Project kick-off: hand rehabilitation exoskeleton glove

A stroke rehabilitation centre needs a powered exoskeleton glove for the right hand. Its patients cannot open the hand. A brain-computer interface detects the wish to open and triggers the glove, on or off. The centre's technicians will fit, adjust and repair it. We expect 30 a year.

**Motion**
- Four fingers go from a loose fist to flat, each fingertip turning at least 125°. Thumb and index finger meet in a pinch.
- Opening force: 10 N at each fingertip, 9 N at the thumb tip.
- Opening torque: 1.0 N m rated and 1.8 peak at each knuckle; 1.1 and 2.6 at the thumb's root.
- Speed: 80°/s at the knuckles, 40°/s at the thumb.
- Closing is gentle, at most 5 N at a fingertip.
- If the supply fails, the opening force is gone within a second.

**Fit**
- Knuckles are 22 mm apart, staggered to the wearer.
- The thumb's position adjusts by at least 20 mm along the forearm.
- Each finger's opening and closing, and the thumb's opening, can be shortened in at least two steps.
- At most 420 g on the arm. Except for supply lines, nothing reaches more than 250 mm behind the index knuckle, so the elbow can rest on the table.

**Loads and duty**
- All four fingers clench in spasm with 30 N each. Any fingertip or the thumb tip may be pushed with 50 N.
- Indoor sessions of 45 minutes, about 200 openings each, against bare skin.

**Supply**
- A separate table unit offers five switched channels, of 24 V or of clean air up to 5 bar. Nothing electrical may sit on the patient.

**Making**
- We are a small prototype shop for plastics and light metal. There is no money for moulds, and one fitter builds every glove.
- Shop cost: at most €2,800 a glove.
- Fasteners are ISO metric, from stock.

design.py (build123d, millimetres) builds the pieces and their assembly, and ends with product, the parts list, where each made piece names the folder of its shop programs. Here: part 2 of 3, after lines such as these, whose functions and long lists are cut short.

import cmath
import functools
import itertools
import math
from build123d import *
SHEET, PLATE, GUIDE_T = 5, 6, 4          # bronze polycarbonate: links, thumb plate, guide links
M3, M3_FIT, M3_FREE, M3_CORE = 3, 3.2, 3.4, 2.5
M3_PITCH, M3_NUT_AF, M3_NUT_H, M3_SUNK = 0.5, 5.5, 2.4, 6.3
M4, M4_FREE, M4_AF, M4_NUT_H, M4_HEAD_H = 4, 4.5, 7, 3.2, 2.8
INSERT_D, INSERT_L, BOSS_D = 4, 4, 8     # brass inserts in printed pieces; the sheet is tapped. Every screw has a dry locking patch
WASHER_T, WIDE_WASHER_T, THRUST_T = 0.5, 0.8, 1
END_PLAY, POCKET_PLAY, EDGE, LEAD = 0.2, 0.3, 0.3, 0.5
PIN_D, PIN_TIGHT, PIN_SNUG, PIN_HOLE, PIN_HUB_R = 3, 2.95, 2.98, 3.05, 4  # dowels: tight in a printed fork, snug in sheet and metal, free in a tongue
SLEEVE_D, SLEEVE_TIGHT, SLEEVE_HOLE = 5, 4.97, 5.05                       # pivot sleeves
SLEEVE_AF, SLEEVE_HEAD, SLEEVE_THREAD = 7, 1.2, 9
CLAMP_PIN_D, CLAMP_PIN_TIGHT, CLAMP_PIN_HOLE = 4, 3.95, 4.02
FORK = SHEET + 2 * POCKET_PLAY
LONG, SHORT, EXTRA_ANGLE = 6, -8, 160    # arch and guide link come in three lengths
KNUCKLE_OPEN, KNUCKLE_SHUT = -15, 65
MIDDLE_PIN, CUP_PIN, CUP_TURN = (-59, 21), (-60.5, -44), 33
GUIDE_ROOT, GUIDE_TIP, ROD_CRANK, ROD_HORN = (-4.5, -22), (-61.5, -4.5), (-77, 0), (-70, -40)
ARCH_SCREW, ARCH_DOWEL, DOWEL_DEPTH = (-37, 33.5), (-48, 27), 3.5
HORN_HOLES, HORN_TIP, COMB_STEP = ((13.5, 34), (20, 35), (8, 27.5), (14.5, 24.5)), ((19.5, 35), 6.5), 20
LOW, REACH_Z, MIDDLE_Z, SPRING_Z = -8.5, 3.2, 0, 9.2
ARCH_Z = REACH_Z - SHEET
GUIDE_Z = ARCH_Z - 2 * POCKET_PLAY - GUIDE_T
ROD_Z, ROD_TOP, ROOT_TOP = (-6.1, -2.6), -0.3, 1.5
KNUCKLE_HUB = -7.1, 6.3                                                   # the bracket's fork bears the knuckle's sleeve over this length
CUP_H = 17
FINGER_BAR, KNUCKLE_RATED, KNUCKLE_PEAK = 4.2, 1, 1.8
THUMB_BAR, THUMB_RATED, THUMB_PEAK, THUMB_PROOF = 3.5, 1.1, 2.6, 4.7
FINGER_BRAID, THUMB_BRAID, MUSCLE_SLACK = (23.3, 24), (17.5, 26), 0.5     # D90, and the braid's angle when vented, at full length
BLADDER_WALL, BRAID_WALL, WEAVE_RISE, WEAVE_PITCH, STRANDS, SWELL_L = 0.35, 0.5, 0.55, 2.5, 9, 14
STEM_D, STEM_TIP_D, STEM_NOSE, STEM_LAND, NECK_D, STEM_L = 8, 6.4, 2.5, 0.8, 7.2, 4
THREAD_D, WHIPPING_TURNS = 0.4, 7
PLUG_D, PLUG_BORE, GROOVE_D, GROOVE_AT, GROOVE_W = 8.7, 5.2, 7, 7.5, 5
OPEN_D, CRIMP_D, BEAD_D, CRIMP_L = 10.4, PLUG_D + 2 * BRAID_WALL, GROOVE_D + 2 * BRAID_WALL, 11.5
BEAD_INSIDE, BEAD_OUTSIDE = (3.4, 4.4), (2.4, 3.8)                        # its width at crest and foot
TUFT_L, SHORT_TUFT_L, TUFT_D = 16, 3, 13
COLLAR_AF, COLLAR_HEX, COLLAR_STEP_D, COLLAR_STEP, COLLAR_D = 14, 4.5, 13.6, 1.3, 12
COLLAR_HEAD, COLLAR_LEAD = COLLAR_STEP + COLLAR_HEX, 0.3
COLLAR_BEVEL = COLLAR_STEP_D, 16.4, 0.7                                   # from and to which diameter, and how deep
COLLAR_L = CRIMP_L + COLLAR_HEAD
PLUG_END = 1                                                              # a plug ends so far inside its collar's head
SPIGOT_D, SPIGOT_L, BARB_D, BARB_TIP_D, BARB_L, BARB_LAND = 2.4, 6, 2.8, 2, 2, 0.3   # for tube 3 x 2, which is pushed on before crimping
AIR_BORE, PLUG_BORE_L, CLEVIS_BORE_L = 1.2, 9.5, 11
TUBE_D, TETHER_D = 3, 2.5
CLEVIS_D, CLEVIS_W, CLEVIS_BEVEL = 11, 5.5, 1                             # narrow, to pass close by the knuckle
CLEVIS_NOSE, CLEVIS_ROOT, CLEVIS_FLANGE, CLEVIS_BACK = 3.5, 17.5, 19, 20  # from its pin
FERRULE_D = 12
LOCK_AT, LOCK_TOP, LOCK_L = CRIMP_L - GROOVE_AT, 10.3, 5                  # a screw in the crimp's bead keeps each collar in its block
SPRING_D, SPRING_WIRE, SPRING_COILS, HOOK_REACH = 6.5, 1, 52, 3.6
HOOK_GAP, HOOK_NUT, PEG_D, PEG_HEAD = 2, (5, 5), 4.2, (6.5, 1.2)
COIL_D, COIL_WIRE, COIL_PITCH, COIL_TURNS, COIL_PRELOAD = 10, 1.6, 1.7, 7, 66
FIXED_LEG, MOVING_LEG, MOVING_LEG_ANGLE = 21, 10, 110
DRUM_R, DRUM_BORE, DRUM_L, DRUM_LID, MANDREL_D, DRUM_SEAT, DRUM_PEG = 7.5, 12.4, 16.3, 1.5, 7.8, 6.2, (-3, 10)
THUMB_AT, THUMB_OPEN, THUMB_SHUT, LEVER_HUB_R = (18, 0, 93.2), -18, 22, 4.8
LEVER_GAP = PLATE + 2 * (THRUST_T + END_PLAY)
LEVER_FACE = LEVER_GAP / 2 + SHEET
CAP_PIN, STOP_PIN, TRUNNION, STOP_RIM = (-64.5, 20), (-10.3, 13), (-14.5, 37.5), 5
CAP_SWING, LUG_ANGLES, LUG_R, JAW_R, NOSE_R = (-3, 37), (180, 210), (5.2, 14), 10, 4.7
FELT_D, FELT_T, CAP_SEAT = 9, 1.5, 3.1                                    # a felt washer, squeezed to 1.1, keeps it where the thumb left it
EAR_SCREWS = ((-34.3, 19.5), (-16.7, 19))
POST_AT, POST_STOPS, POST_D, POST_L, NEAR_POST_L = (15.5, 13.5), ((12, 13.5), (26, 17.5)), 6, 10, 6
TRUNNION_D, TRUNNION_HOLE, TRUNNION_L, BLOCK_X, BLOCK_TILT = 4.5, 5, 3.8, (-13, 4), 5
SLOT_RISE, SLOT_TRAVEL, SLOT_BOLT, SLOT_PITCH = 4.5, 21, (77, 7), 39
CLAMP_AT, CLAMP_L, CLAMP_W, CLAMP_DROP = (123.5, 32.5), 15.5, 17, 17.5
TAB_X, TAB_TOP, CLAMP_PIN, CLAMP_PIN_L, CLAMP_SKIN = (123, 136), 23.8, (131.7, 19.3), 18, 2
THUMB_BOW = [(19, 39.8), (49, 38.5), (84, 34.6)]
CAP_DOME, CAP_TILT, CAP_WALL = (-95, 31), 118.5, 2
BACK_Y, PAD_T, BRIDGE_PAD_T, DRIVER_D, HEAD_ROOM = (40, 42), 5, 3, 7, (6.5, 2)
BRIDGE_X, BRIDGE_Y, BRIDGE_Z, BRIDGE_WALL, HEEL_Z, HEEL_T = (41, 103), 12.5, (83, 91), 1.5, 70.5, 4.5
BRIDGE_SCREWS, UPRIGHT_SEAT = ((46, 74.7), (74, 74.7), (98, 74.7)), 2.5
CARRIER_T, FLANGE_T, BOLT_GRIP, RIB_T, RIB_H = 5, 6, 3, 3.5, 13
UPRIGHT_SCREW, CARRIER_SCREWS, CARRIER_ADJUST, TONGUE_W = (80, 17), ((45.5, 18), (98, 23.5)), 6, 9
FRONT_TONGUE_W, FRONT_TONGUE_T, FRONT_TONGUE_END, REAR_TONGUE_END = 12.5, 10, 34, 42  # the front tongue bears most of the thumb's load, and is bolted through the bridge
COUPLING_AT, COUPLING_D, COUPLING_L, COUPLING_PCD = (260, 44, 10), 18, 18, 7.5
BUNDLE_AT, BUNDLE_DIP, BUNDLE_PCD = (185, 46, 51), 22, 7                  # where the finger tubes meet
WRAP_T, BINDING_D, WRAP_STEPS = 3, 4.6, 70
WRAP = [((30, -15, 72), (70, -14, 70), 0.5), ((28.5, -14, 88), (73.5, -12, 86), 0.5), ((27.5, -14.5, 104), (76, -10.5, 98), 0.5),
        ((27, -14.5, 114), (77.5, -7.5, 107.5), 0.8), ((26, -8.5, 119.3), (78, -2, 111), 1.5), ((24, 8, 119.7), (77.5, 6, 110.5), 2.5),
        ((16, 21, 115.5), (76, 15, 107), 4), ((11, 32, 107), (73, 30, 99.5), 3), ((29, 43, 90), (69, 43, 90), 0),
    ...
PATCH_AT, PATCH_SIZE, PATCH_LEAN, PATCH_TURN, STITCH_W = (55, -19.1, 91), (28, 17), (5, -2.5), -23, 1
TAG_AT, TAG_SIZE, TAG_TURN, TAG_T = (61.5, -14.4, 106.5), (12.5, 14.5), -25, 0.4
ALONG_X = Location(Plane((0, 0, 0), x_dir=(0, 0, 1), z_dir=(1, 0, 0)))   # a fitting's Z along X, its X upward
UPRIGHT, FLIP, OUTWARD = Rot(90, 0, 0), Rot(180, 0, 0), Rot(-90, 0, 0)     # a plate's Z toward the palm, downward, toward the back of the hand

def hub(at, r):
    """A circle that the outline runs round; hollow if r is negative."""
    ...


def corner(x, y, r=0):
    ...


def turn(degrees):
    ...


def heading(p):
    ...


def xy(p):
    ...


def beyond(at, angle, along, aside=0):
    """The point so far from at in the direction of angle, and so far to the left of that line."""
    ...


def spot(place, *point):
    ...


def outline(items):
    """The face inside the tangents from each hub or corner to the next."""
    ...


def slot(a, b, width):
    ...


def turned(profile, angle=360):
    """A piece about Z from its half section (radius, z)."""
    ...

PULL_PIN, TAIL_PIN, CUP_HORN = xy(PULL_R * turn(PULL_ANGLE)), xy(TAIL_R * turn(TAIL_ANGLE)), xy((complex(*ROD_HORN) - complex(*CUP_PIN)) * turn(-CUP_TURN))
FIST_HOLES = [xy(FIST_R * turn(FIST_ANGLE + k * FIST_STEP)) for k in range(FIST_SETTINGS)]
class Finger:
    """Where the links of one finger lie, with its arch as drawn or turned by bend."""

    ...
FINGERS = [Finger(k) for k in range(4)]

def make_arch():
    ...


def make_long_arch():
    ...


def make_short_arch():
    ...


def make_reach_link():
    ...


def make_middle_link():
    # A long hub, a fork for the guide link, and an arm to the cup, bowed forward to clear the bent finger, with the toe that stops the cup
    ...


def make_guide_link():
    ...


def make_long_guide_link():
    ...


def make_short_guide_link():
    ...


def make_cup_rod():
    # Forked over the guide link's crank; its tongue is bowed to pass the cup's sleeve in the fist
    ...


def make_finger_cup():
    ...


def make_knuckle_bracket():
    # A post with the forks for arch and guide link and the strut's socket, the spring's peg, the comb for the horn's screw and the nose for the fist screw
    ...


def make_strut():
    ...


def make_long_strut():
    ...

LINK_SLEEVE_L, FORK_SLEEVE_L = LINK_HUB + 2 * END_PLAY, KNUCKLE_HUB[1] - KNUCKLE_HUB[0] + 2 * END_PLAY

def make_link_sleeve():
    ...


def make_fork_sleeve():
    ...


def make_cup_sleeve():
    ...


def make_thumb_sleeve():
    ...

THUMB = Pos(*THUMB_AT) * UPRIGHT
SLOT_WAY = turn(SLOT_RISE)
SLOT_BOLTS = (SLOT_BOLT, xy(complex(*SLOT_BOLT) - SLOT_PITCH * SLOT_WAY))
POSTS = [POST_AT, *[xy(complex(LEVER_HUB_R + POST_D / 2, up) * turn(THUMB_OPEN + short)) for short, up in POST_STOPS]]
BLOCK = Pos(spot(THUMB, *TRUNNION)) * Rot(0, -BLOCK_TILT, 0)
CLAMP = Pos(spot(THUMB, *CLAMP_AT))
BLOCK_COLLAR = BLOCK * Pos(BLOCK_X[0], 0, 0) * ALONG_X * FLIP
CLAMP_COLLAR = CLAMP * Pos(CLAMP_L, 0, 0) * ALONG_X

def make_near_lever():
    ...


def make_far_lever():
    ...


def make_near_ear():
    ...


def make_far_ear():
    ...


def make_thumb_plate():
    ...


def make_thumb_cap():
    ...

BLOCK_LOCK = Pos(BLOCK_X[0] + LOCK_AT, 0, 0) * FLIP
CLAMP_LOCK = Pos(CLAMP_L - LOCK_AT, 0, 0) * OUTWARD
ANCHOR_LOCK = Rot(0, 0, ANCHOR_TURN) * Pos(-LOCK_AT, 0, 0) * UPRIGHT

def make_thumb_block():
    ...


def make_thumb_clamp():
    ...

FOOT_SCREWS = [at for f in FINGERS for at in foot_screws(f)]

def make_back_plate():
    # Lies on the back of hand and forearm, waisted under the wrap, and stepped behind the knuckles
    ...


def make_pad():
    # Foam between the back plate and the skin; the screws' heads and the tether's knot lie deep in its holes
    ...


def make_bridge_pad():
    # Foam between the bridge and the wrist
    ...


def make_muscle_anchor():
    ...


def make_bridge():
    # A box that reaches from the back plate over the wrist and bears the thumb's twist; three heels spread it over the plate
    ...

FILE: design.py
def make_thumb_carrier():
    # Holds the heads of the two slot bolts, and stands on the bridge by three slotted tongues, which set the thumb's distance from the back of the hand
    (front, front_y), (rear, _) = CARRIER_SCREWS
    low, face_y, half, near, nose = BRIDGE_Z[1], PLATE / 2, TONGUE_W / 2, UPRIGHT_SCREW[1] + CARRIER_ADJUST + TONGUE_W / 2, front - FRONT_TONGUE_W / 2
    bolts = [(p.X, p.Z) for p in (spot(THUMB, *at) for at in SLOT_BOLTS)]
    with BuildPart() as carrier:
        flange = outline([corner(nose, low), corner(rear + half, low), corner(rear + half, bolts[0][1] + 6, 5), corner(bolts[1][0] - 6, bolts[1][1] + 9.5, 8), corner(nose, low + FRONT_TONGUE_T)])
        extrude(Plane.XZ.offset(-face_y) * flange, amount=FLANGE_T, dir=(0, 1, 0))
        tongue = outline([corner(face_y, low), corner(FRONT_TONGUE_END, low), corner(FRONT_TONGUE_END, low + 3, 1), corner(front_y + CARRIER_ADJUST + half, low + FRONT_TONGUE_T, 1), corner(face_y, low + FRONT_TONGUE_T)])
        extrude(Plane.YZ.offset(nose) * tongue, amount=FRONT_TONGUE_W)
        extrude(Pos(0, 0, low) * slot((front, front_y), (front, front_y + CARRIER_ADJUST), M3_FREE), amount=FRONT_TONGUE_T, mode=Mode.SUBTRACT)
        for (x, y), end in ((UPRIGHT_SCREW, near), (CARRIER_SCREWS[1], REAR_TONGUE_END)):
            extrude(Pos(0, 0, low) * outline([corner(x - half, face_y), corner(x + half, face_y), corner(x + half, end, 1), corner(x - half, end, 1)]), amount=CARRIER_T)
            extrude(Pos(0, 0, low) * slot((x, y), (x, end - half), M3_FREE), amount=CARRIER_T, mode=Mode.SUBTRACT)
        rib = UPRIGHT_SCREW[0] + half + 2  # on a deck between the two rear tongues
        extrude(Pos(0, 0, low) * outline([corner(UPRIGHT_SCREW[0] + half, face_y), corner(rear - half, face_y), corner(rear - half, near - 1), corner(UPRIGHT_SCREW[0] + half, near - 1)]), amount=CARRIER_T)
        extrude(Plane.YZ.offset(rib) * outline([corner(face_y, low), corner(near - 1, low), corner(near - 1, low + CARRIER_T), corner(face_y + FLANGE_T, low + RIB_H), corner(face_y, low + RIB_H)]), amount=RIB_T)
        with BuildSketch(Plane.XZ.offset(-face_y)):
            with Locations(*bolts):
                Circle(M4 / 2 + END_PLAY)
        extrude(amount=-FLANGE_T, mode=Mode.SUBTRACT)
        with BuildSketch(Plane.XZ.offset(-face_y - BOLT_GRIP)):
            with Locations(*bolts):
                RegularPolygon((M4_AF + POCKET_PLAY) / 2, 6, major_radius=False)
        extrude(amount=BOLT_GRIP - FLANGE_T, mode=Mode.SUBTRACT)
    return carrier.part


# ---- muscle fittings, each along Z
def bead(widths, diameter, crest):
    """The bead of a crimp: (radius, distance from the mouth)."""
    return [(diameter / 2, GROOVE_AT - widths[1] / 2), (crest / 2, GROOVE_AT - widths[0] / 2), (crest / 2, GROOVE_AT + widths[0] / 2), (diameter / 2, GROOVE_AT + widths[1] / 2)]


def shrunk(outside, bore):
    """The outside of a sleeve once its bore is closed to that diameter."""
    return round(math.sqrt(outside**2 - OPEN_D**2 + bore**2), 1)


def crimp(outside, crimped):
    """The half section of a crimp's sleeve: along its bore to the mouth at Z = 0, and back along its outside."""
    bore, sleeve = (CRIMP_D, shrunk(outside, CRIMP_D)) if crimped else (OPEN_D, outside)
    r, R, end = bore / 2, sleeve / 2, CRIMP_L - LEAD
    inside, beside = (bead(BEAD_INSIDE, bore, BEAD_D), bead(BEAD_OUTSIDE, sleeve, shrunk(outside, BEAD_D))) if crimped else ([], [])
    return [(r, end), *reversed(inside), (r, COLLAR_LEAD), (r + COLLAR_LEAD, 0), (R - COLLAR_LEAD, 0), (R, COLLAR_LEAD), *beside, (R, end)]


def make_collar(crimped=True):
    r, (inner, outer, depth) = OPEN_D / 2, COLLAR_BEVEL
    with BuildPart() as collar:
        add(turned([*[(radius, z - CRIMP_L) for radius, z in crimp(COLLAR_D, crimped)], (COLLAR_D / 2, 0), (inner / 2, 0), (inner / 2, COLLAR_STEP),
                    (outer / 2, COLLAR_STEP + depth), (outer / 2, COLLAR_HEAD - depth), (inner / 2, COLLAR_HEAD), (r, COLLAR_HEAD), (r, 0)]))
        with BuildSketch():
            RegularPolygon(COLLAR_AF / 2, 6, major_radius=False)
        extrude(amount=COLLAR_L, both=True, mode=Mode.INTERSECT)
    return collar.part


def make_ferrule(crimped=True):
    section = crimp(FERRULE_D, crimped)
    return turned([*section[:-1], (section[-1][0], CRIMP_L - EDGE), (section[-1][0] - EDGE, CRIMP_L), (section[0][0], CRIMP_L)])


def stem(start, depth, way=1, onward=0):
    """A plug from the floor of its bore, round its inner end at start, to behind its groove. onward: a hole in that floor."""
    r, R, G, low, high = STEM_D / 2, PLUG_D / 2, GROOVE_D / 2, GROOVE_AT - GROOVE_W / 2, GROOVE_AT + GROOVE_W / 2
    points = [(onward / 2, depth + 0.3 * (PLUG_BORE - onward)), (PLUG_BORE / 2, depth), (PLUG_BORE / 2, -STEM_NOSE), (STEM_TIP_D / 2, -STEM_NOSE), (r, 0), (r, STEM_LAND),
              (NECK_D / 2, STEM_LAND), (NECK_D / 2, STEM_L), (R, STEM_L), (R, low), (G, low), (G, high), (R, high)]
    return [(radius, start + way * z) for radius, z in points]


def make_air_plug():
    tip = PLUG_END + SPIGOT_L
    neck = tip - BARB_L - BARB_LAND
    return turned([*stem(-CRIMP_L, PLUG_BORE_L, onward=AIR_BORE), (PLUG_D / 2, PLUG_END), (SPIGOT_D / 2, PLUG_END), (SPIGOT_D / 2, neck), (BARB_D / 2, neck),
                   (BARB_D / 2, tip - BARB_L), (BARB_TIP_D / 2, tip), (AIR_BORE / 2, tip)])


def make_blind_plug():
    return turned([*stem(-CRIMP_L, PLUG_BORE_L), (PLUG_D / 2, PLUG_END), (0, PLUG_END)])


def make_clevis_plug():
    R = CLEVIS_D / 2
    with BuildPart() as clevis:
        add(turned([*stem(CLEVIS_BACK + CRIMP_L, CLEVIS_BORE_L, -1), (PLUG_D / 2, CLEVIS_BACK), (R - EDGE, CLEVIS_BACK), (R, CLEVIS_BACK - EDGE),
                    (R, CLEVIS_BEVEL - CLEVIS_NOSE), (R - CLEVIS_BEVEL, -CLEVIS_NOSE), (0, -CLEVIS_NOSE)]))
        with BuildSketch(Plane.XZ):  # the fork, with its lead-in
            Polygon((0, CLEVIS_ROOT), (FORK / 2, CLEVIS_ROOT), (FORK / 2, LEAD - CLEVIS_NOSE), (FORK / 2 + LEAD, -CLEVIS_NOSE), (0, -CLEVIS_NOSE), align=None)
            mirror(about=Plane.YZ)
        extrude(amount=CLEVIS_D, both=True, mode=Mode.SUBTRACT)
        with BuildSketch(Plane.XY.offset(CLEVIS_FLANGE)):
            Rectangle(2 * CLEVIS_D, 2 * CLEVIS_D)
            Rectangle(2 * CLEVIS_D, CLEVIS_W, mode=Mode.SUBTRACT)
        extrude(amount=-CLEVIS_FLANGE - CLEVIS_NOSE, mode=Mode.SUBTRACT)
        with BuildSketch(Plane.YZ):
            Circle(PIN_SNUG / 2)
        extrude(amount=CLEVIS_D, both=True, mode=Mode.SUBTRACT)
    return clevis.part


class Muscle:
    """The line of one muscle, about its air plug's collar. The free length runs from s = 0 to span, and to full when it is vented; the ends beyond are crimped."""

    def __init__(self, braid, front, collar, full, front_crimp, front_tuft=0, bow=()):
        home, (d90, angle) = collar.inverse(), braid
        start, way = spot(home * front, 0, 0, 0), spot(home * front, 0, 0, 1) - spot(home * front, 0, 0, 0)
        self.line = Edge.make_spline([start, *[spot(home, *p) for p in bow], Vector(0, 0, -CRIMP_L)], [way, Vector(0, 0, 1)])
        self.span, self.full, self.front_crimp, self.front_tuft = self.line.length, full, front_crimp, front_tuft
        self.swollen = (d90 * math.sin(math.acos(math.cos(math.radians(angle)) * self.span / full)) - BRAID_WALL - WEAVE_RISE) / 2
        swell = [SWELL_L * k / 4 for k in range(4)]
        self.stations = [*swell, *[SWELL_L + k * (self.span - 2 * SWELL_L) / 8 for k in range(9)], *[self.span - s for s in reversed(swell)]]

    def plane(self, s):
        on = min(max(s, 0), self.span)
        way = self.line.tangent_at(on / self.span)
        return Plane(self.line.position_at(on / self.span) + way * (s - on), x_dir=Vector(0, 1, 0).cross(way), z_dir=way)

    def core(self, s):
        """The bladder's outer radius."""
        return PLUG_D / 2 + (self.swollen - PLUG_D / 2) * math.sin(math.pi / 2 * min(max(min(s, self.span - s) / SWELL_L, 0), 1))


# Each is crimped to the length that it has with its joint shut, and a little slack
THUMB_REACH = (spot(THUMB * Rot(0, 0, THUMB_SHUT), *TRUNNION) - spot(CLAMP_COLLAR, 0, 0, -CRIMP_L)).length - BLOCK_X[0] - CRIMP_L
MUSCLES = [Muscle(FINGER_BRAID, f.clevis * Pos(0, 0, CLEVIS_BACK + CRIMP_L), f.collar, Finger(k, KNUCKLE_SHUT).muscle_span + MUSCLE_SLACK, CRIMP_L) for k, f in enumerate(FINGERS)]
MUSCLES.append(Muscle(THUMB_BRAID, BLOCK_COLLAR * Pos(0, 0, -CRIMP_L) * FLIP, CLAMP_COLLAR, THUMB_REACH + MUSCLE_SLACK, COLLAR_L, SHORT_TUFT_L, [tuple(spot(THUMB, *p)) for p in THUMB_BOW]))


def make_bladder(muscle):
    # Drawn as it lies in the braid and on the barbs
    end = [(STEM_LAND, STEM_D / 2), (STEM_LAND + END_PLAY, NECK_D / 2), (STEM_L, NECK_D / 2)]
    bore = [*[(-s, r) for s, r in reversed(end)], *[(s, muscle.core(s) - BLADDER_WALL) for s in muscle.stations], *[(muscle.span + s, r) for s, r in end]]
    circles = lambda wall: [Wire.make_circle(r + wall, muscle.plane(s)) for s, r in bore]
    with BuildPart() as bladder:
        add(Solid.make_loft(circles(BLADDER_WALL), ruled=True))
        add(Solid.make_loft(circles(0), ruled=True), mode=Mode.SUBTRACT)
    return bladder.part


def make_whipping():
    bore, end = NECK_D + 2 * BLADDER_WALL, STEM_L - END_PLAY
    return make_tube(bore, bore + 2 * THREAD_D, end - WHIPPING_TURNS * THREAD_D, end)


def make_braid(muscle):
    """A sleeve of facets: each crossing of the strands stands up as a low diamond, and the cut ends fray."""
    count, rings = 2 * STRANDS, []

    def add_ring(s, radius, rise=0, fray=0):
        plane, row = muscle.plane(s), len(rings)
        rings.append([plane.from_local_coords((*xy((radius + rise * ((k + row) % 2)) * turn(360 * k / count)), fray * (k % 2 + k % 3 / 4))) for k in range(count)])

    front, rear = -muscle.front_crimp, muscle.span + COLLAR_L
    rows, locked = round(muscle.span / WEAVE_PITCH), bead(BEAD_INSIDE, CRIMP_D, BEAD_D)
    front_end = [(front, CRIMP_D / 2), *[(-s, radius) for radius, s in reversed(locked)]]
    rear_end = [*[(muscle.span + s, radius) for radius, s in locked], (rear, CRIMP_D / 2)]
    if muscle.front_tuft:
        add_ring(front - muscle.front_tuft / 2, CRIMP_D / 2 + 0.4, fray=-muscle.front_tuft / 2)
    for s, radius in front_end:
        add_ring(s, radius)
    for k in range(rows + 1):
        add_ring(k * muscle.span / rows, muscle.core(k * muscle.span / rows) + BRAID_WALL, WEAVE_RISE * (0 < k < rows))
    for s, radius in rear_end:
        add_ring(s, radius)
    for k in range(1, 6):
        add_ring(rear + (TUFT_L - 3) * k / 5, CRIMP_D / 2 + (TUFT_D - CRIMP_D - 2 * WEAVE_RISE) * k / 10, WEAVE_RISE, fray=2 * (k == 5))
    add_ring(rear + TUFT_L - 3, TUFT_D / 2 - WEAVE_RISE - BRAID_WALL, fray=2)
    for s, radius in reversed([*front_end, *[(s, muscle.core(s) + BRAID_WALL) for s in muscle.stations], *rear_end]):
        add_ring(s, (radius - BRAID_WALL) / math.cos(math.pi / count))
    if muscle.front_tuft:
        add_ring(front - muscle.front_tuft / 2, PLUG_D / 2 + 0.4, fray=-muscle.front_tuft / 2)
    facets = []
    for row, (a, b) in enumerate(zip(rings, rings[1:] + rings[:1])):
        for k in range(count):
            p, q, r, s = a[k], a[k - 1], b[k - 1], b[k]
            facets += [(p, q, r), (p, r, s)] if (k + row) % 2 == 0 else [(p, q, s), (q, r, s)]
    with BuildPart() as braid:
        add(Solid(Shell([Face(Wire.make_polygon(f)) for f in facets])), clean=False)
    return braid.part


# ---- closing springs; the fingers' are one size, each stretched as its joint stands
SPRING_FITTED = {f.name: round((f.hooks[1] - f.hooks[0]).length - 2 * HOOK_REACH, 1) for f in FINGERS}
FIXED_LEG_ANGLE = heading(complex(*POST_AT)) + math.degrees(math.asin((COIL_D + POST_D + COIL_WIRE) / 2 / math.hypot(*POST_AT)))
COIL_WOUND = 360 * COIL_TURNS + 180 + FIXED_LEG_ANGLE - MOVING_LEG_ANGLE
COIL_Z = -END_PLAY - COIL_WIRE / 2, -END_PLAY - COIL_WIRE / 2 - COIL_PITCH * COIL_WOUND / 360
# Each leg of the thumb's: where it leaves the coil, its direction and its length
COIL_LEGS = [((*beyond((0, 0), angle, 0, side * COIL_D / 2), z), angle, length)
             for angle, side, z, length in zip((FIXED_LEG_ANGLE, MOVING_LEG_ANGLE), (-1, 1), COIL_Z, (FIXED_LEG, MOVING_LEG))]
COIL_TIPS = [(*beyond(at[:2], angle, length), at[2]) for at, angle, length in COIL_LEGS]


def make_spring(name):
    return make_tube(SPRING_D - 2 * SPRING_WIRE, SPRING_D, 0, SPRING_FITTED[name])


def make_thumb_spring():
    r = COIL_WIRE / 2 + 0.02
    with BuildPart() as spring:
        add(make_tube(COIL_D - 2 * r, COIL_D + 2 * r, COIL_Z[1] - r, COIL_Z[0] + r))
        for at, angle, length in COIL_LEGS:
            with BuildSketch(Plane(at, z_dir=(*xy(turn(angle)), 0))):
                Circle(COIL_WIRE / 2)
            extrude(amount=length)
    return spring.part


def make_spring_drum():
    # Shuts the thumb's spring in, away from the skin, and takes its moving leg; the pivot screw clamps it and a peg clocks it on the far lever
    leg = lambda along: beyond((0, 0), MOVING_LEG_ANGLE, along, COIL_D / 2 - END_PLAY)
    leg_w, room = COIL_WIRE + 2 * END_PLAY, DRUM_L - DRUM_LID
    with BuildPart() as drum:
        extrude(outline([hub((0, 0), DRUM_R), hub(DRUM_PEG, M3 - LEAD), hub(leg(MOVING_LEG), leg_w / 2 + DRUM_LID)]), amount=DRUM_L, dir=(0, 0, -1))
        fillet(drum.edges().group_by(Axis.Z)[0], 1)
        with BuildSketch():
            Circle(DRUM_BORE / 2)
            add(slot(leg(0), leg(MOVING_LEG), leg_w))
        extrude(amount=-room, mode=Mode.SUBTRACT)
        with BuildSketch():  # the fixed leg's way out
            Polygon((0, 0), *[xy(2 * DRUM_R * turn(angle)) for angle in (-25, 30, 80)], align=None)
        extrude(amount=-2 * COIL_WIRE, mode=Mode.SUBTRACT)
        add([make_tube(0, MANDREL_D, -room, 0), Pos(*DRUM_PEG) * turned([(0, 0), (M3 / 2, 0), (M3 / 2, M3 - LEAD), (M3 / 2 - LEAD, M3), (0, M3)])])
        with Locations(Pos(0, 0, -DRUM_L) * FLIP):
            CounterBoreHole(M3_FIT / 2, M3 - END_PLAY / 2, DRUM_L - DRUM_SEAT)
    return drum.part


# ---- wrap
def make_wrap():
    run = [0, *itertools.accumulate((math.dist(a[0], b[0]) + math.dist(a[1], b[1])) / 2 for a, b in zip(WRAP, WRAP[1:]))]
    smooth = lambda points: Edge.make_spline([Vector(p) for p in points], parameters=run).geom_adaptor()
    fronts, rears, bulges = smooth(r[0] for r in WRAP), smooth(r[1] for r in WRAP), smooth((u, r[2], 0) for u, r in zip(run, WRAP))
    spline = lambda *points: Edge.make_spline(list(points), parameters=list(range(len(points))))

    def section(u):
        """Across the band: bowed between two bound edges, which are wider where they run aslant."""
        front, rear, ways = Vector(fronts.Value(u)), Vector(rears.Value(u)), (Vector(fronts.DN(u, 1)), Vector(rears.DN(u, 1)))
        across = (rear - front).normalized()
        out = across.cross(ways[0] + ways[1]).normalized()
        beads = []
        for at, way, side in zip((front, rear), ways, (-1, 1)):
            wide, seam = BINDING_D / 2 / max(way.normalized().cross(across).length, 0.6), math.pi - math.asin(WRAP_T / BINDING_D)
            beads.append([at + across * (side * wide * math.cos(seam * k / 3)) + out * (side * BINDING_D / 2 * math.sin(-seam * k / 3)) for k in range(-3, 4)])
        face = lambda a, b: spline(a, (a + b) / 2 + out * bulges.Value(u).Y(), b)
        return Wire([spline(*beads[0]), face(beads[0][-1], beads[1][0]), spline(*beads[1]), face(beads[1][-1], beads[0][0])])

    tip_front, tip_rear = Vector(WRAP[-1][0]), Vector(WRAP[-1][1])
    with BuildPart() as wrap:
        add(Solid.make_loft([section(run[-1] * k / WRAP_STEPS) for k in range(WRAP_STEPS + 1)]))
        with BuildSketch(Plane(Pos(*PATCH_AT) * UPRIGHT * Rot(-PATCH_LEAN[0], -PATCH_LEAN[1], PATCH_TURN))):  # the seam round the hook patch
            RectangleRounded(*PATCH_SIZE, 1.5)
            RectangleRounded(*(size - 2 * STITCH_W for size in PATCH_SIZE), 0.5, mode=Mode.SUBTRACT)
        extrude(amount=4, mode=Mode.SUBTRACT)
        tip = Plane((tip_front + tip_rear) / 2, x_dir=tip_rear - tip_front, z_dir=(tip_rear - tip_front).cross(Vector(0, 1, 0)))
        with BuildSketch(tip):  # the binding across the flap's end
            SlotCenterToCenter((tip_rear - tip_front).length + 2, BINDING_D + 0.4)
            split(bisect_by=Plane.XZ)
        revolve(axis=Axis(tip.origin, tip.x_dir))
    return wrap.part


def make_tag():
    with BuildPart() as tag:
        Box(*TAG_SIZE, TAG_T)
    return tag.part


# ---- standard parts
def screw(head, length, cross=0):
    """An M3 screw under the head of that half section, with a cross recess or a hexagon socket."""
    top = head[0][1]
    with BuildPart() as piece:
        add(turned([*head, (M3 / 2, 0.35 - length), (M3 / 2 - 0.35, -length), (0, -length)]))
        with BuildSketch(Plane.XY.offset(top)):
            if cross:
                Rectangle(cross, 0.8)
                Rectangle(0.8, cross)
            else:
                RegularPolygon(1, 6, major_radius=False)
        extrude(amount=-1.1, mode=Mode.SUBTRACT)
    return piece.part


@functools.cache
def make_pan_screw(length):
    return screw([(0, 2.4), (1.6, 2.4), (2.45, 1.85), (2.8, 1.05), (2.8, 0), (M3 / 2, 0)], length, 3)


@functools.cache
def make_button_screw(length):
    return screw([(0, 1.65), (1.2, 1.65), (2.3, 1.05), (2.85, 0.3), (2.85, 0), (M3 / 2, 0)], length)


@functools.cache
def make_sunk_screw(length):
    return screw([(0, 0), (M3_SUNK / 2, 0), (M3 / 2, (M3 - M3_SUNK) / 2)], length, 3)


def make_set_screw():
    return screw([(0, 0), (M3 / 2, 0)], LOCK_L)


def make_pin(length, diameter=PIN_D):
    R = diameter / 2
    return turned([(0, 0), (R - EDGE, 0), (R, EDGE), (R, length - EDGE), (R - EDGE, length), (0, length)])


def hexagon(flats, height, bore):
    corners = flats / math.sqrt(3)
    edge = (corners - flats / 2) * 0.8
    with BuildPart() as piece:
        add(turned([(bore / 2, 0), (flats / 2 - 0.05, 0), (corners + 0.05, edge), (corners + 0.05, height - edge), (flats / 2 - 0.05, height), (bore / 2, height)]))
        with BuildSketch():
            RegularPolygon(corners, 6)
        extrude(amount=height, mode=Mode.INTERSECT)
    return piece.part


def make_slot_bolt():
    with BuildPart() as bolt:
        add(hexagon(M4_AF, M4_HEAD_H, 0))
        add(turned([(0, 0), (M4 / 2, 0), (M4 / 2, -11.5), (M4 / 2 - 0.5, -12), (0, -12)]))
    return bolt.part


def make_tube(bore, outside, low, high):
    return turned([(bore / 2, low), (outside / 2, low), (outside / 2, high), (bore / 2, high)])

def make_coupling():
    # Keyed plug for the air box; the tether is knotted in its middle
    with BuildPart() as coupling:
        add(turned([(0, 0), (COUPLING_D / 2 - 2, 0), (COUPLING_D / 2 - 1, 6), (COUPLING_D / 2, 6), (COUPLING_D / 2, COUPLING_L - 6), (COUPLING_D / 2 - 3, COUPLING_L - 6), (COUPLING_D / 2 - 3, COUPLING_L), (0, COUPLING_L)]))
        with PolarLocations(COUPLING_PCD / 2, 5):
            Hole(TUBE_D / 2)
        Hole(TETHER_D / 2)
        with Locations((COUPLING_D / 2 - 3, 0, COUPLING_L - 3)):
            Box(2, 2, 6)
    return coupling.part


if __name__ == "__main__":
    arch, guide_link, reach_link, middle_link, cup_rod, cup = make_arch(), make_guide_link(), make_reach_link(), make_middle_link(), make_cup_rod(), make_finger_cup()
    bracket, anchor, collar, air_plug, clevis_plug, ferrule = make_knuckle_bracket(), make_muscle_anchor(), make_collar(), make_air_plug(), make_clevis_plug(), make_ferrule()
    link_sleeve, fork_sleeve, thumb_sleeve, strut, set_screw, slot_bolt = make_link_sleeve(), make_fork_sleeve(), make_thumb_sleeve(), make_strut(), make_set_screw(), make_slot_bolt()
    nut, slot_nut, insert = hexagon(M3_NUT_AF, M3_NUT_H, M3), hexagon(M4_AF, M4_NUT_H, M4), make_tube(M3, INSERT_D, -INSERT_L, 0)
    washer, wide_washer = make_tube(M3_FIT, 7, 0, WASHER_T), make_tube(M3_FIT, 9, 0, WIDE_WASHER_T)
    thrust_washer, cup_sleeve, whipping, hook_nut = make_tube(5.3, 10, 0, THRUST_T), make_cup_sleeve(), make_whipping(), hexagon(*HOOK_NUT, M3)
    pan, button, sunk, long_pin, short_pin = make_pan_screw, make_button_screw, make_sunk_screw, make_pin(10), make_pin(8)

    ARCH_UP, GUIDE_UP, ON_WASHER, ON_REACH = Pos(0, 0, ARCH_Z), Pos(0, 0, GUIDE_Z), Pos(0, 0, WASHER_T), REACH_Z + SHEET
    knuckles = [f.base * Pos(0, 0, KNUCKLE_HUB[0] - END_PLAY) for f in FINGERS]
    link_screws, arch_screws = ([f.reach * Pos(*at, ON_REACH) for f in FINGERS] for at in (MIDDLE_PIN, ARCH_SCREW))
    stop_screws, tails = [f.arch * Pos(*HORN_HOLES[0], REACH_Z) for f in FINGERS], [Pos(spot(f.arch, *TAIL_PIN, REACH_Z)) for f in FINGERS]
    feet = [Pos(x, BACK_Y[0], z) * UPRIGHT for x, z in FOOT_SCREWS]
    ears = [THUMB * Pos(*at, side * LEVER_FACE) * Rot(90 - 90 * side, 0, 0) for side in (1, -1) for at in EAR_SCREWS]
    collars = [*[f.collar for f in FINGERS], CLAMP_COLLAR, BLOCK_COLLAR]
    ferrules = [f.clevis * Pos(0, 0, CLEVIS_BACK + CRIMP_L) * FLIP for f in FINGERS]
    locks = [*[f.anchor * ANCHOR_LOCK for f in FINGERS], CLAMP * CLAMP_LOCK, BLOCK * BLOCK_LOCK]
    springs = [Location(Plane(f.hooks[0] + (f.hooks[1] - f.hooks[0]).normalized() * HOOK_REACH, z_dir=f.hooks[1] - f.hooks[0])) * make_spring(f.name) for f in FINGERS]
    braids, bladders = [[place * make(m) for place, m in zip(collars, MUSCLES)] for make in (make_braid, make_bladder)]
    tongues = [Pos(*at, BRIDGE_Z[1] + thickness) for at, thickness in zip((*CARRIER_SCREWS, UPRIGHT_SCREW), (FRONT_TONGUE_T, CARRIER_T, CARRIER_T))]
    drum, post, coupling, bead_r = THUMB * Pos(0, 0, -LEVER_FACE), THUMB * Pos(*POSTS[0], -PLATE / 2) * FLIP, Pos(*COUPLING_AT) * ALONG_X, shrunk(COLLAR_D, BEAD_D) / 2

    assembly = Compound(children=[
        Pos(0, BACK_Y[1], 0) * UPRIGHT * make_back_plate(),  # Back plate-1
        Pos(0, BACK_Y[0], 0) * UPRIGHT * make_pad(),  # Pad-1
        make_bridge(),  # Bridge-1
        Pos(0, 0, BRIDGE_Z[0] - BRIDGE_PAD_T) * make_bridge_pad(),  # Bridge pad-1
        make_thumb_carrier(),  # Thumb carrier-1
        *[f.base * bracket for f in FINGERS],  # Knuckle bracket
        *[f.anchor * anchor for f in FINGERS],  # Muscle anchor
        *[FINGERS[k].strut * ON_WASHER * strut for k in (0, 2, 3)],  # Strut
        FINGERS[1].strut * ON_WASHER * make_long_strut(),  # Long strut-1
        *[f.strut * Pos(0, 0, z) * washer for f in FINGERS for z in (0, f.strut_span - WASHER_T)],  # Strut washer
        *[FINGERS[k].arch * ARCH_UP * arch for k in (0, 2)],  # Arch
        FINGERS[1].arch * ARCH_UP * make_long_arch(),  # Long arch-1
        FINGERS[3].arch * ARCH_UP * make_short_arch(),  # Short arch-1
        *[FINGERS[k].guide * GUIDE_UP * guide_link for k in (0, 2)],  # Guide link
        FINGERS[1].guide * GUIDE_UP * make_long_guide_link(),  # Long guide link-1
        FINGERS[3].guide * GUIDE_UP * make_short_guide_link(),  # Short guide link-1
        *[f.reach * Pos(0, 0, REACH_Z) * reach_link for f in FINGERS],  # Reach link
        *[f.middle * middle_link for f in FINGERS],  # Middle link
        *[f.rod * cup_rod for f in FINGERS],  # Cup rod
        *[f.cup * cup for f in FINGERS],  # Finger cup
        THUMB * Pos(0, 0, -PLATE / 2) * make_thumb_plate(),  # Thumb plate-1
        THUMB * Pos(0, 0, LEVER_GAP / 2) * make_near_lever(),  # Near lever-1
        THUMB * Pos(0, 0, -LEVER_FACE) * make_far_lever(),  # Far lever-1
        THUMB * Pos(0, 0, LEVER_FACE) * make_near_ear(),  # Near ear-1
        THUMB * Pos(0, 0, -LEVER_FACE - SHEET) * make_far_ear(),  # Far ear-1
        THUMB * make_thumb_cap(),  # Thumb cap-1
        BLOCK * make_thumb_block(),  # Thumb block-1
        CLAMP * make_thumb_clamp(),  # Thumb clamp-1
        drum * make_spring_drum(),  # Spring drum-1
        *[p * collar for p in collars],  # Collar
        *[p * air_plug for p in collars[:5]],  # Air plug
        BLOCK_COLLAR * make_blind_plug(),  # Blind plug-1
        *[f.clevis * clevis_plug for f in FINGERS],  # Clevis plug
        *[p * ferrule for p in ferrules],  # Ferrule
        *[p * whipping for p in [p * Pos(0, 0, -CRIMP_L) for p in collars] + ferrules],  # Whipping
        braids[0],  # Index braid-1
        braids[1],  # Middle braid-1
        braids[2],  # Ring braid-1
        braids[3],  # Little braid-1
        braids[4],  # Thumb braid-1
        bladders[0],  # Index bladder-1
        bladders[1],  # Middle bladder-1
        bladders[2],  # Ring bladder-1
        bladders[3],  # Little bladder-1
        bladders[4],  # Thumb bladder-1
        springs[0],  # Index spring-1
        springs[1],  # Middle spring-1
        springs[2],  # Ring spring-1
        springs[3],  # Little spring-1
        drum * make_thumb_spring(),  # Thumb spring-1
        *[p * fork_sleeve for p in knuckles],  # Fork sleeve
        *[f.cup * Pos(0, 0, LOW + SLEEVE_HEAD) * cup_sleeve for f in FINGERS],  # Cup sleeve
        *[f.middle * Pos(*MIDDLE_PIN, REACH_Z - WASHER_T - LINK_SLEEVE_L) * link_sleeve for f in FINGERS],  # Link sleeve
        *[p * washer for p in [p * Pos(0, 0, FORK_SLEEVE_L) for p in knuckles] + [p * Pos(0, 0, -SHEET - WASHER_T) for p in link_screws]],  # Pivot washer
        *[p * Pos(0, 0, FORK_SLEEVE_L + WASHER_T) * button(6) for p in knuckles],  # Knuckle screw
        *[p * wide_washer for p in link_screws + arch_screws + stop_screws],  # Arch washer
        *[p * Pos(0, 0, WIDE_WASHER_T) * button(10) for p in link_screws],  # Link screw
        *[p * Pos(0, 0, WIDE_WASHER_T) * button(10) for p in arch_screws],  # Arch screw
        *[p * Pos(0, 0, WIDE_WASHER_T) * button(10) for p in stop_screws],  # Stop screw
        *[f.arch * Pos(*FIST_HOLES[0], REACH_Z) * button(8) for f in FINGERS],  # Fist screw
        *[f.cup * Pos(0, 0, CUP_H / 2) * sunk(8) for f in FINGERS],  # Cup screw
        *[f.base * Pos(*GUIDE_ROOT, LOW) * long_pin for f in FINGERS],  # Root pin
        *[f.middle * Pos(*GUIDE_TIP, LOW) * long_pin for f in FINGERS],  # Guide pin
        *[f.clevis * Rot(0, 90, 0) * Pos(0, 0, -5) * long_pin for f in FINGERS],  # Clevis pin
        *[f.rod * Pos(*ROD_CRANK, LOW) * short_pin for f in FINGERS],  # Crank pin
        *[f.cup * Pos(*CUP_HORN, LOW) * short_pin for f in FINGERS],  # Horn pin
        *[f.reach * Pos(*ARCH_DOWEL, ARCH_Z) * short_pin for f in FINGERS],  # Arch dowel
        *[p * hook_nut for p in tails],  # Hook nut
        *[p * Pos(0, 0, HOOK_NUT[1] + HOOK_GAP) * button(12) for p in tails],  # Hook screw
        post * Pos(0, 0, -PLATE - NEAR_POST_L) * FLIP * button(25),  # Long hook screw-1
        post * Pos(0, 0, -PLATE - NEAR_POST_L) * make_tube(M3_FIT, POST_D, 0, NEAR_POST_L),  # Stop spacer-1
        post * Pos(0, 0, POST_L) * nut,  # Post nut-1
        post * make_tube(M3_FIT, POST_D, 0, POST_L),  # Hook spacer-1
        *[p * button(6) for p in feet],  # Foot screw
        *[p * Pos(0, 0, BACK_Y[0] - BACK_Y[1]) * insert for p in feet],  # Foot insert
        *[p * Pos(0, 0, bead_r + 6) * button(6) for p in locks[:4]],  # Lock screw
        *[p * Pos(0, 0, bead_r + LOCK_L) * set_screw for p in locks[4:]],  # Set screw
        *[p * Pos(0, 0, LOCK_TOP) * insert for p in locks],  # Lock insert
        *[Pos(x, BACK_Y[1], z) * OUTWARD * button(6) for x, z in BRIDGE_SCREWS],  # Bridge screw
        *[Pos(x, BACK_Y[0], z) * OUTWARD * insert for x, z in BRIDGE_SCREWS],  # Bridge insert
        Pos(*CARRIER_SCREWS[1], BRIDGE_Z[1]) * insert,  # Bridge insert-4
        *[p * wide_washer for p in tongues],  # Carrier washer
        Pos(*CARRIER_SCREWS[0], BRIDGE_Z[0] + UPRIGHT_SEAT) * FLIP * pan(20),  # Front carrier screw-1
        tongues[1] * Pos(0, 0, WIDE_WASHER_T) * pan(10),  # Carrier screw-1
        Pos(*UPRIGHT_SCREW, BRIDGE_Z[0] + UPRIGHT_SEAT) * FLIP * pan(25),  # Upright screw-1
        tongues[2] * Pos(0, 0, WIDE_WASHER_T) * nut,  # Upright nut-1
        tongues[0] * Pos(0, 0, WIDE_WASHER_T) * nut,  # Carrier nut-1
        *[THUMB * Pos(*at, -PLATE / 2 - BOLT_GRIP) * FLIP * slot_bolt for at in SLOT_BOLTS],  # Slot bolt
        *[THUMB * Pos(*at, PLATE / 2) * slot_nut for at in SLOT_BOLTS],  # Slot nut
        *[THUMB * Pos(*at, -LEVER_GAP / 2) * thumb_sleeve for at in ((0, 0), STOP_PIN, CAP_PIN)],  # Thumb sleeve
        *[THUMB * Pos(0, 0, z) * thrust_washer for z in (PLATE / 2 + END_PLAY, -LEVER_GAP / 2)],  # Thrust washer
        THUMB * Pos(*CAP_PIN, LEVER_GAP / 2 - FELT_T) * make_tube(SLEEVE_D, FELT_D, 0, FELT_T),  # Friction washer-1
        drum * Pos(0, 0, -DRUM_SEAT) * FLIP * pan(25),  # Thumb pivot screw-1
        *[THUMB * Pos(*at, LEVER_FACE) * pan(18) for at in (STOP_PIN, CAP_PIN)],  # Lever screw
        *[p * Pos(0, 0, SHEET) * sunk(10) for p in ears],  # Ear screw
        THUMB * Pos(*CLAMP_PIN, CLAMP_W / 2 - CLAMP_SKIN - END_PLAY) * FLIP * make_pin(CLAMP_PIN_L, CLAMP_PIN_D),  # Clamp pin-1
        make_wrap(),  # Wrap-1
        Pos(*TAG_AT) * UPRIGHT * Rot(-8, 0, 0) * Rot(0, 0, TAG_TURN) * make_tag(),  # Tag-1
        coupling * make_coupling(),  # Air coupling-1
    ])

    SMOKED, BLACK, STEEL = "#4b3823 plastic", "#292828 plastic", "zinc steel"
    NAMES = [f.name for f in FINGERS] + ["thumb"]
    UP, DOWN, BACK, PALM = [0, 0, 1], [0, 0, -1], [0, 1, 0], [0, -1, 0]
    at = lambda place, *point: [round(v, 3) for v in spot(place, *point)]
    way = lambda place, *axis: [round(v, 5) for v in spot(place, *axis) - spot(place, 0, 0, 0)]
    copies = lambda name, *numbers: [f"{name}-{n}" for n in numbers]
    made = lambda name, material, finish: {name: {"folder": name.lower().replace(" ", "_"), "material": material, "finish": finish}}
    sunk_screw = lambda length, finish: {"bought": f"ISO7046 M3x{length} countersunk screw, cross recess", "material": "mild steel", "finish": finish,
                                         "threads": [{"male": True, "d": M3, "pitch": M3_PITCH, "from": [0, 0, (M3 - M3_SUNK) / 2], "to": [0, 0, -length]}]}
    each = lambda name: copies(name, 1, 2, 3, 4)
    ARCHES, GUIDES = ([f"{name}-1", f"Long {name.lower()}-1", f"{name}-2", f"Short {name.lower()}-1"] for name in ("Arch", "Guide link"))
    STRUTS = "Strut-1", "Long strut-1", "Strut-2", "Strut-3"
    SEATS = {"Foot": [f"{name}-{n}" for n in range(1, 5) for name in 2 * ["Knuckle bracket"] + 2 * ["Muscle anchor"]], "Lock": [*each("Muscle anchor"), "Thumb clamp-1", "Thumb block-1"],
             "Bridge": 4 * ["Bridge-1"]}   # what each insert sits in
    PINS = {"Root pin": each("Knuckle bracket"), "Guide pin": each("Middle link"), "Clevis pin": each("Clevis plug"), "Crank pin": each("Cup rod"), "Horn pin": each("Finger cup"), "Arch dowel": ARCHES,
            "Clamp pin": ["Thumb clamp-1"]}
    pieces = {}
    for name in ("Arch", "Long arch", "Short arch", "Guide link", "Long guide link", "Short guide link", "Thumb plate", "Near lever", "Far lever", "Near ear", "Far ear"):
        pieces |= made(name, "PC", SMOKED)
    for name in ("Finger cup", "Thumb cap", "Thumb block", "Thumb clamp"):
        pieces |= made(name, "ABS", BLACK)
    for name in ("Bridge", "Thumb carrier", "Knuckle bracket", "Muscle anchor", "Middle link", "Cup rod", "Spring drum"):
        pieces |= made(name, "PA12", BLACK)
    for name in ("Link sleeve", "Fork sleeve", "Cup sleeve", "Thumb sleeve", "Air plug", "Blind plug"):
        pieces |= made(name, "aluminium 6061-T6", "aluminium")
    for name in ("Collar", "Ferrule"):  # annealed to 6061-O after turning, so that the bead rolls in without cracks; listed by their bar
        pieces |= made(name, "aluminium 6061-T4", "aluminium")
        pieces[name]["set"] = True
    pieces |= made("Reach link", "PC", "#2a2622 plastic") | made("Pad", "foam", "#2b2b2d foam") | made("Bridge pad", "foam", "#2b2b2d foam")
    for name in ("Back plate", "Clevis plug", "Strut", "Long strut"):
        pieces |= made(name, "aluminium 6061-T6", "#232325 anodised")
    pieces |= made("Thumb spring", "stainless spring steel 301", "stainless steel")
    for f in FINGERS:
        pieces |= made(f"{f.name.title()} spring", "spring steel", "steel")
    for name, muscle in zip(NAMES, MUSCLES):
        braid, tube = ("3/8 inch, 4.8 to 15", "6 x 7") if name == "thumb" else ("1/2 inch, 6.4 to 19", "7 x 8")
        pieces[f"{name.title()} braid"] = {"bought": f"polyester braided sleeve {braid}, {name} air muscle", "material": "fabric", "finish": "#2e2e32 plastic", "grams": round(muscle.span * 0.014, 1)}
        pieces[f"{name.title()} bladder"] = {"bought": f"silicone tube {tube}, Shore 30 A, {name} air muscle", "material": "silicone", "finish": "white silicone", "flexible": True}
    for kind, names in {"ISO7045 M3x10": ("Carrier screw",), "ISO7045 M3x18": ("Lever screw",), "ISO7045 M3x25": ("Upright screw", "Thumb pivot screw"),
                        "ISO7380 M3x6": ("Foot screw", "Bridge screw", "Knuckle screw", "Lock screw"), "ISO7380 M3x8": ("Fist screw",), "ISO7380 M3x10": ("Link screw", "Arch screw", "Stop screw"),
                        "ISO7045 M3x20": ("Front carrier screw",), "ISO7380 M3x12": ("Hook screw",), "ISO7380 M3x25": ("Long hook screw",), "ISO4026 M3x5": ("Set screw",),
                        "ISO4032 M3": ("Upright nut", "Carrier nut", "Post nut"), "ISO7089 M3": ("Pivot washer", "Strut washer"),
                        "ISO2338 3x10": ("Root pin", "Guide pin", "Clevis pin"), "ISO2338 3x8": ("Crank pin", "Horn pin", "Arch dowel"), "ISO2338 4x18": ("Clamp pin",),
                        "ISO4017 M4x12": ("Slot bolt",), "ISO4032 M4": ("Slot nut",), "NYLON M5": ("Thrust washer",),
                        "INSERT M3x4": [f"{place} insert" for place in SEATS]}.items():
        pieces |= {name: {"bought": kind} | ({"finish": STEEL} if kind.startswith("ISO") and "2338" not in kind else {}) for name in names}
    pieces |= {name: {"bought": "large or penny washer ISO7093 M3, 9 x 0.8, zinc steel", "material": "mild steel", "finish": STEEL, "grams": 0.35} for name in ("Arch washer", "Carrier washer")}
    pieces |= {"Cup screw": sunk_screw(8, STEEL), "Ear screw": sunk_screw(10, "brass"),
               "Hook nut": {"bought": "aluminium spacer nut M3 x 5, 5 across flats", "material": "aluminium", "finish": "aluminium", "grams": 0.22,
                            "threads": [{"male": False, "d": M3, "pitch": M3_PITCH, "from": [0, 0, 0], "to": [0, 0, HOOK_NUT[1]]}]},
               "Hook spacer": {"bought": "aluminium spacer sleeve 3.2 x 6 x 10", "material": "aluminium", "finish": "aluminium", "grams": 0.55},
               "Stop spacer": {"bought": "aluminium spacer sleeve 3.2 x 6 x 6", "material": "aluminium", "finish": "aluminium", "grams": 0.33},
               "Friction washer": {"bought": "felt washer 5 x 9 x 1.5", "material": "felt", "finish": "black fabric", "grams": 0.02},
               "Whipping": {"bought": "waxed polyester whipping twine 0.4", "material": "fabric", "finish": "white fabric", "grams": 0.03},
               "Wrap": {"bought": "neoprene support wrap with bound edge and hook-and-loop flap", "material": "fabric", "finish": "#19171a fabric", "grams": 19},
               "Tag": {"bought": "fabric tag of the support wrap", "material": "fabric", "finish": "white fabric", "grams": 0.05},  # comes sewn to the wrap
               "Air coupling": {"bought": "keyed five-way pneumatic coupling plug for 3 mm tube, 10 bar", "material": "acetal (POM)", "finish": BLACK, "grams": 3.7}}

    slot_way = way(THUMB, *xy(-SLOT_WAY), 0)
    bodies = {"frame": [],
              "thumb base": ["Thumb plate-1", "Thumb clamp-1", "Clamp pin-1", "Collar-5", "Air plug-5", "Whipping-5", "Lock insert-5", "Set screw-1",
                             "Hook spacer-1", "Stop spacer-1", "Long hook screw-1", "Post nut-1"],
              "thumb lever": ["Near lever-1", "Far lever-1", "Near ear-1", "Far ear-1", "Spring drum-1", "Thumb pivot screw-1", "Friction washer-1",
                              *copies("Thumb sleeve", 1, 2, 3), *copies("Thrust washer", 1, 2), *copies("Lever screw", 1, 2), *each("Ear screw")],
              "thumb cap": ["Thumb cap-1"],
              "thumb block": ["Thumb block-1", "Collar-6", "Blind plug-1", "Whipping-6", "Lock insert-6", "Set screw-2", "Thumb braid-1", "Thumb bladder-1"]}
    mouth = spot(THUMB.inverse() * CLAMP_COLLAR, 0, 0, -CRIMP_L)
    lean = lambda angle: heading(complex(mouth.X, mouth.Y) - complex(*TRUNNION) * turn(angle))
    loops = [{"between": ["thumb block", "thumb base"], "type": "slot", "at": at(CLAMP_COLLAR, 0, 0, -CRIMP_L), "axis": PALM, "along": way(THUMB, *xy(turn(lean(0))), 0)}]
    joints = [{"name": "thumb slot", "type": "slide", "on": "frame", "moves": "thumb base", "at": at(THUMB, *SLOT_BOLT), "axis": slot_way, "range": [0, SLOT_TRAVEL], "holds_by": ["Slot nut-1", "Thumb plate-1"]},
              {"name": "thumb", "type": "hinge", "on": "thumb base", "moves": "thumb lever", "at": list(THUMB_AT), "axis": PALM, "range": [THUMB_OPEN, THUMB_SHUT]},
              {"name": "thumb swivel", "type": "hinge", "on": "thumb lever", "moves": "thumb block", "at": at(BLOCK, 0, 0, 0), "axis": PALM,
               "range": [round(lean(end) - lean(0) - end + spare, 1) for end, spare in ((THUMB_SHUT, -0.2), (THUMB_OPEN, 0.2))]},
              {"name": "thumb tip", "type": "hinge", "on": "thumb lever", "moves": "thumb cap", "at": at(THUMB, *CAP_PIN), "axis": PALM, "range": list(CAP_SWING), "holds_by": ["Friction washer-1", "Thumb cap-1"]}]
    stops = [{"joint": "thumb slot", "at": end, "between": ["Thumb plate-1", "Slot bolt-1"]} for end in (0, SLOT_TRAVEL)]
    stops += [{"joint": "thumb", "at": end, "between": ["Thumb sleeve-2", "Thumb plate-1"]} for end in (THUMB_OPEN, THUMB_SHUT)]
    stops += [{"joint": "thumb tip", "at": end, "between": ["Thumb cap-1", "Far lever-1"]} for end in CAP_SWING]
    drives = [{"joint": "thumb", "by": ["Air plug-5", "Thumb bladder-1"], "rated": THUMB_RATED, "peak": THUMB_PEAK, "speed": 40, "brake": False}]
    tools = [{"on": "Thumb cap-1", "at": at(THUMB, *CAP_DOME), "payload_kg": 0.9}]
    ends = []
    for n, f in enumerate(FINGERS, 1):
        name, of = f.name, lambda *parts: [f"{part}-{n}" for part in parts]
        bodies |= {f"{name} arch": [ARCHES[n - 1], *of("Reach link", "Fork sleeve", "Link sleeve", "Knuckle screw", "Link screw", "Arch screw", "Stop screw", "Fist screw", "Hook screw", "Hook nut", "Arch dowel"),
                                    *copies("Pivot washer", n, 4 + n), *copies("Arch washer", n, 4 + n, 8 + n)],
                   f"{name} middle link": of("Middle link", "Guide pin"), f"{name} guide link": [GUIDES[n - 1]], f"{name} rod": of("Cup rod", "Crank pin"),
                   f"{name} cup": of("Finger cup", "Cup sleeve", "Cup screw", "Horn pin"),
                   f"{name} clevis": [*of("Clevis plug", "Ferrule", "Clevis pin"), f"Whipping-{6 + n}", f"{name.title()} braid-1", f"{name.title()} bladder-1"]}
        stroke = [Finger(n - 1, bend) for bend in range(KNUCKLE_OPEN, KNUCKLE_SHUT + 1, 5)]

        def hinge(joint, on, moves, point, spare=0):
            span = [pose.angles[joint] - f.angles[joint] for pose in stroke]
            return {"name": f"{name} {joint}", "type": "hinge", "on": on and f"{name} {on}" or "frame", "moves": f"{name} {moves}", "at": point, "axis": UP,
                    "range": [math.floor(10 * min(span)) / 10 - spare, math.ceil(10 * max(span)) / 10 + spare]}

        joints += [hinge("knuckle", None, "arch", at(f.base, 0, 0, 0)), hinge("second joint", "arch", "middle link", at(f.reach, *MIDDLE_PIN, 0)),
                   hinge("guide", None, "guide link", at(f.base, *GUIDE_ROOT, GUIDE_Z)), hinge("rod", "guide link", "rod", at(f.rod, *ROD_CRANK, GUIDE_Z)),
                   hinge("cup", "middle link", "cup", at(f.cup, 0, 0, MIDDLE_Z)), hinge("swivel", "arch", "clevis", at(f.clevis, 0, 0, 0), 1)]
        loops.append({"between": [f"{name} clevis", "frame"], "type": "slot", "at": at(f.collar, 0, 0, -CRIMP_L), "axis": UP, "along": way(f.clevis, 0, 0, 1)})
        loops.append({"between": [f"{name} middle link", f"{name} guide link"], "at": at(f.middle, *GUIDE_TIP, GUIDE_Z + GUIDE_T / 2), "axis": UP})
        loops.append({"between": [f"{name} cup", f"{name} rod"], "at": at(f.cup, *CUP_HORN, sum(ROD_Z) / 2), "axis": UP})
        stops += [{"joint": f"{name} knuckle", "at": bend - f.bend, "between": [meets, f"Knuckle bracket-{n}"]} for bend, meets in ((KNUCKLE_OPEN, f"Stop screw-{n}"), (KNUCKLE_SHUT, ARCHES[n - 1]))]
        drives.append({"joint": f"{name} knuckle", "by": [f"Air plug-{n}", f"{name.title()} bladder-1"], "rated": KNUCKLE_RATED, "peak": KNUCKLE_PEAK, "speed": 80, "brake": False})
        tools.append({"on": f"Finger cup-{n}", "at": at(f.cup, -18, -16, 0), "payload_kg": 1})
        ends.append((f"{name} clevis", f"{name} arch", "frame"))
    ends.append(("thumb block", "thumb lever", "thumb base"))

    slings, flows = [], []
    stretched = [{"copy": f"{f.name.title()} spring-1", "from": [f"{f.name} arch", list(f.hooks[0])], "to": ["frame", list(f.hooks[1])]} for f in FINGERS]
    stretched.append({"copy": "Thumb spring-1", "from": ["thumb base", at(drum, *COIL_TIPS[0])], "to": ["thumb lever", at(drum, *COIL_TIPS[1])]})
    joins = [["Pad-1", "Back plate-1", "glue"], ["Bridge pad-1", "Bridge-1", "glue"], ["Tag-1", "Wrap-1", "sew"],
             ["Wrap-1", "Back plate-1", "glue"]]  # only a strip of hook tape is glued to the plate; the wrap clings to it and peels off
    for name, (moving, lever, base), rear in zip(NAMES, ends, collars):
        slings += [[f"{name.title()} {part}-1", moving, base] for part in ("braid", "bladder")]
        k = NAMES.index(name) + 1
        pairs = [(f"Collar-{k}", f"Air plug-{k}", k), (f"Ferrule-{k}", f"Clevis plug-{k}", 6 + k) if k < 5 else ("Collar-6", "Blind plug-1", 6)]
        for outer, inner, end in pairs:
            joins += [[outer, f"{name.title()} braid-1", "crimp"], [f"{name.title()} bladder-1", inner, "crimp"], [f"Whipping-{end}", f"{name.title()} bladder-1", "tie"]]
        flows.append({"of": "air", "bar": FINGER_BAR if k < 5 else THUMB_BAR, "in": at(rear, 0, 0, PLUG_END + SPIGOT_L - 1), "out": at(rear, 0, 0, -CRIMP_L - STEM_NOSE - 3), "bore": 0.9})
    joins += [[f"{place} insert-{n}", seat, "press"] for place, seats in SEATS.items() for n, seat in enumerate(seats, 1)]  # knurled, and melted in
    joins += [[f"{pin}-{n}", seat, "press"] for pin, seats in PINS.items() for n, seat in enumerate(seats, 1)]
    joins += [[f"Fork sleeve-{n}", seat, "press"] for n, seat in enumerate(ARCHES, 1)]

    put = lambda names, source=UP, travel=25: {"put": [names] if isinstance(names, str) else names, "from": source, "travel": travel}

    # A muscle is whipped, leak-tested and crimped with its tube on: a finger's is then fed through its anchor from behind, clevis first, and the thumb's
    # comes with block and clamp on it, as a spare too. As it bends on its way in, its pieces are listed one by one, in place
    def muscle_steps(k):
        name, n, rear_way = NAMES[k].title(), k + 1, way(collars[k], 0, 0, 1)
        return [put(f"Collar-{n}", rear_way), *[{"put": [f"{name} {part}-1"], "in_place": "threaded"} for part in ("braid", "bladder")], put(f"Air plug-{n}", rear_way, 40),
                {"put": copies("Whipping", n, 6 + n % 5), "in_place": "wound"}]

    group = lambda name, first, *steps: {"group": name, "steps": [{"put": [first]}, *steps]}
    order = [{"put": ["Back plate-1"]}]
    for n, f in reversed(list(enumerate(FINGERS, 1))):  # each finger is built whole on the bench
        feet_of, name = range(4 * n - 3, 4 * n + 1), f.name
        pull, along_strut, lock_way, ahead = way(f.clevis, 0, 0, 1), way(f.strut, 0, 0, 1), way(locks[n - 1], 0, 0, 1), way(f.arch, *xy(turn(EXTRA_ANGLE)), 0)
        order += [
            group(f"{name} arch", ARCHES[n - 1], put(f"Arch dowel-{n}", DOWN), put(f"Reach link-{n}"), put(f"Arch washer-{4 + n}"), put(f"Arch screw-{n}")),
            group(f"{name} links", f"Middle link-{n}", put(GUIDES[n - 1], PALM), put(f"Guide pin-{n}"), put(f"Cup rod-{n}", way(f.rod, *xy(turn(200)), 0)), put(f"Crank pin-{n}"),
                  put(f"Finger cup-{n}", way(f.cup, 0, -1, 0)), put(f"Horn pin-{n}"), put(f"Cup sleeve-{n}", DOWN), put(f"Cup screw-{n}")),
            group(f"{name} anchor", f"Muscle anchor-{n}", put(copies("Foot insert", *feet_of[2:]), PALM), put(f"Lock insert-{n}", lock_way), put(f"Strut washer-{2 * n}", way(f.strut, 0, 0, -1))),
            group(f"{name} finger", f"Knuckle bracket-{n}", put(copies("Foot insert", *feet_of[:2]), PALM), put(f"@{name} arch", ahead, 40), put(f"Fork sleeve-{n}", DOWN), put(f"Pivot washer-{n}"),
                  put(f"Knuckle screw-{n}"), put(f"@{name} links", way(f.arch, *xy(turn(190)), 0), 40), put(f"Root pin-{n}"), put(f"Pivot washer-{4 + n}", ahead), put(f"Link sleeve-{n}", DOWN),
                  put(copies("Arch washer", n, 8 + n)), put([f"Link screw-{n}", f"Stop screw-{n}", f"Fist screw-{n}"]), put(f"Hook nut-{n}"), put(f"Hook screw-{n}"), put(f"{name.title()} spring-1"),
                  put(f"Strut washer-{2 * n - 1}", along_strut, 75), put(STRUTS[n - 1], along_strut, 75), put(f"@{name} anchor", along_strut),
                  put(f"Clevis plug-{n}", pull), put(f"Clevis pin-{n}"), put(f"Ferrule-{n}", pull), *muscle_steps(n - 1), put(f"Lock screw-{n}", lock_way)),
            put(f"@{name} finger", BACK, 40), put(copies("Foot screw", *feet_of), PALM)]

    order += [
        group("bridge", "Bridge-1", put(copies("Bridge insert", 1, 2, 3), BACK), put("Bridge insert-4"), put("Thumb carrier-1"), put(copies("Slot bolt", 1, 2), BACK),
              put(copies("Carrier washer", 1, 2, 3)), put("Carrier screw-1"), put(["Upright screw-1", "Front carrier screw-1"], DOWN, 35), put(["Upright nut-1", "Carrier nut-1"]), put("Bridge pad-1", DOWN)),
        put("@bridge", PALM), put(copies("Bridge screw", 1, 2, 3), BACK),
        group("thumb block", "Thumb block-1", put("Lock insert-6", way(locks[5], 0, 0, 1)), put("Collar-6", way(BLOCK_COLLAR, 0, 0, 1)), put("Set screw-2", way(locks[5], 0, 0, 1))),
        group("thumb", "Far lever-1", put("Far ear-1", BACK), put(copies("Ear screw", 3, 4), BACK), put(copies("Thumb sleeve", 1, 2, 3), PALM), put("Thrust washer-2", PALM),
              put("Thumb plate-1", PALM), put("Thrust washer-1", PALM), put("Thumb cap-1", PALM, 30), put("Friction washer-1", PALM), put("Near lever-1", PALM),
              put(copies("Lever screw", 1, 2), PALM), put("Stop spacer-1", PALM), put("Long hook screw-1", PALM, 35), put("Hook spacer-1", BACK), put("Thumb spring-1", BACK),
              put("Post nut-1", BACK), put("Spring drum-1", BACK), put("Thumb pivot screw-1", BACK, 35),
              put("@thumb block", PALM, 35), put("Near ear-1", PALM), put(copies("Ear screw", 1, 2), PALM), put("Thumb clamp-1"), put(["Clamp pin-1", "Lock insert-5"], BACK),
              *muscle_steps(4), put("Blind plug-1", way(BLOCK_COLLAR, 0, 0, 1), 20), put("Set screw-1", BACK)),
        put("@thumb", PALM, 40), put(copies("Slot nut", 1, 2), PALM), {"put": ["Pad-1"], "path": [[0, -3, 0], [0, 0, -100]]},
        {"put": ["Wrap-1"], "in_place": "wound"}, put("Tag-1"), put("Air coupling-1")]

    # The air box stands on the table and is left out. Its rails:
    #   24 V, 2.5 A from a medical adapter, through the latching stop button, to the pump and to five 3/2 valves of 0.1 A that vent when dead;
    #   air at 5 bar from pump, reservoir and relief valve to five regulators, so that the force on each finger is set apart;
    #   regulators, valves, ports and tubes 1 to 4 (4.2 bar at most) to the air plugs of index, middle, ring and little finger, and 5 (3.5 bar at most) to the thumb's;
    #   behind each regulator a sealed relief valve, 0.3 bar above that.
    #   A valve fills or vents, so a joint runs from stop to stop, or until thumb and finger meet; a throttle at each sets the speed.
    #   The thumb's valve fills whenever the index finger's does; a switch keeps all five filled while the glove is put on.
    # The glove itself carries no current: it has no brake, encoder or sensor.
    gate = lambda body, place, z=0: [body, at(place, 0, 0, z), way(place, 0, 0, 1)]
    bundle, cables = Pos(*BUNDLE_AT) * Rot(0, BUNDLE_DIP, 0) * ALONG_X, []
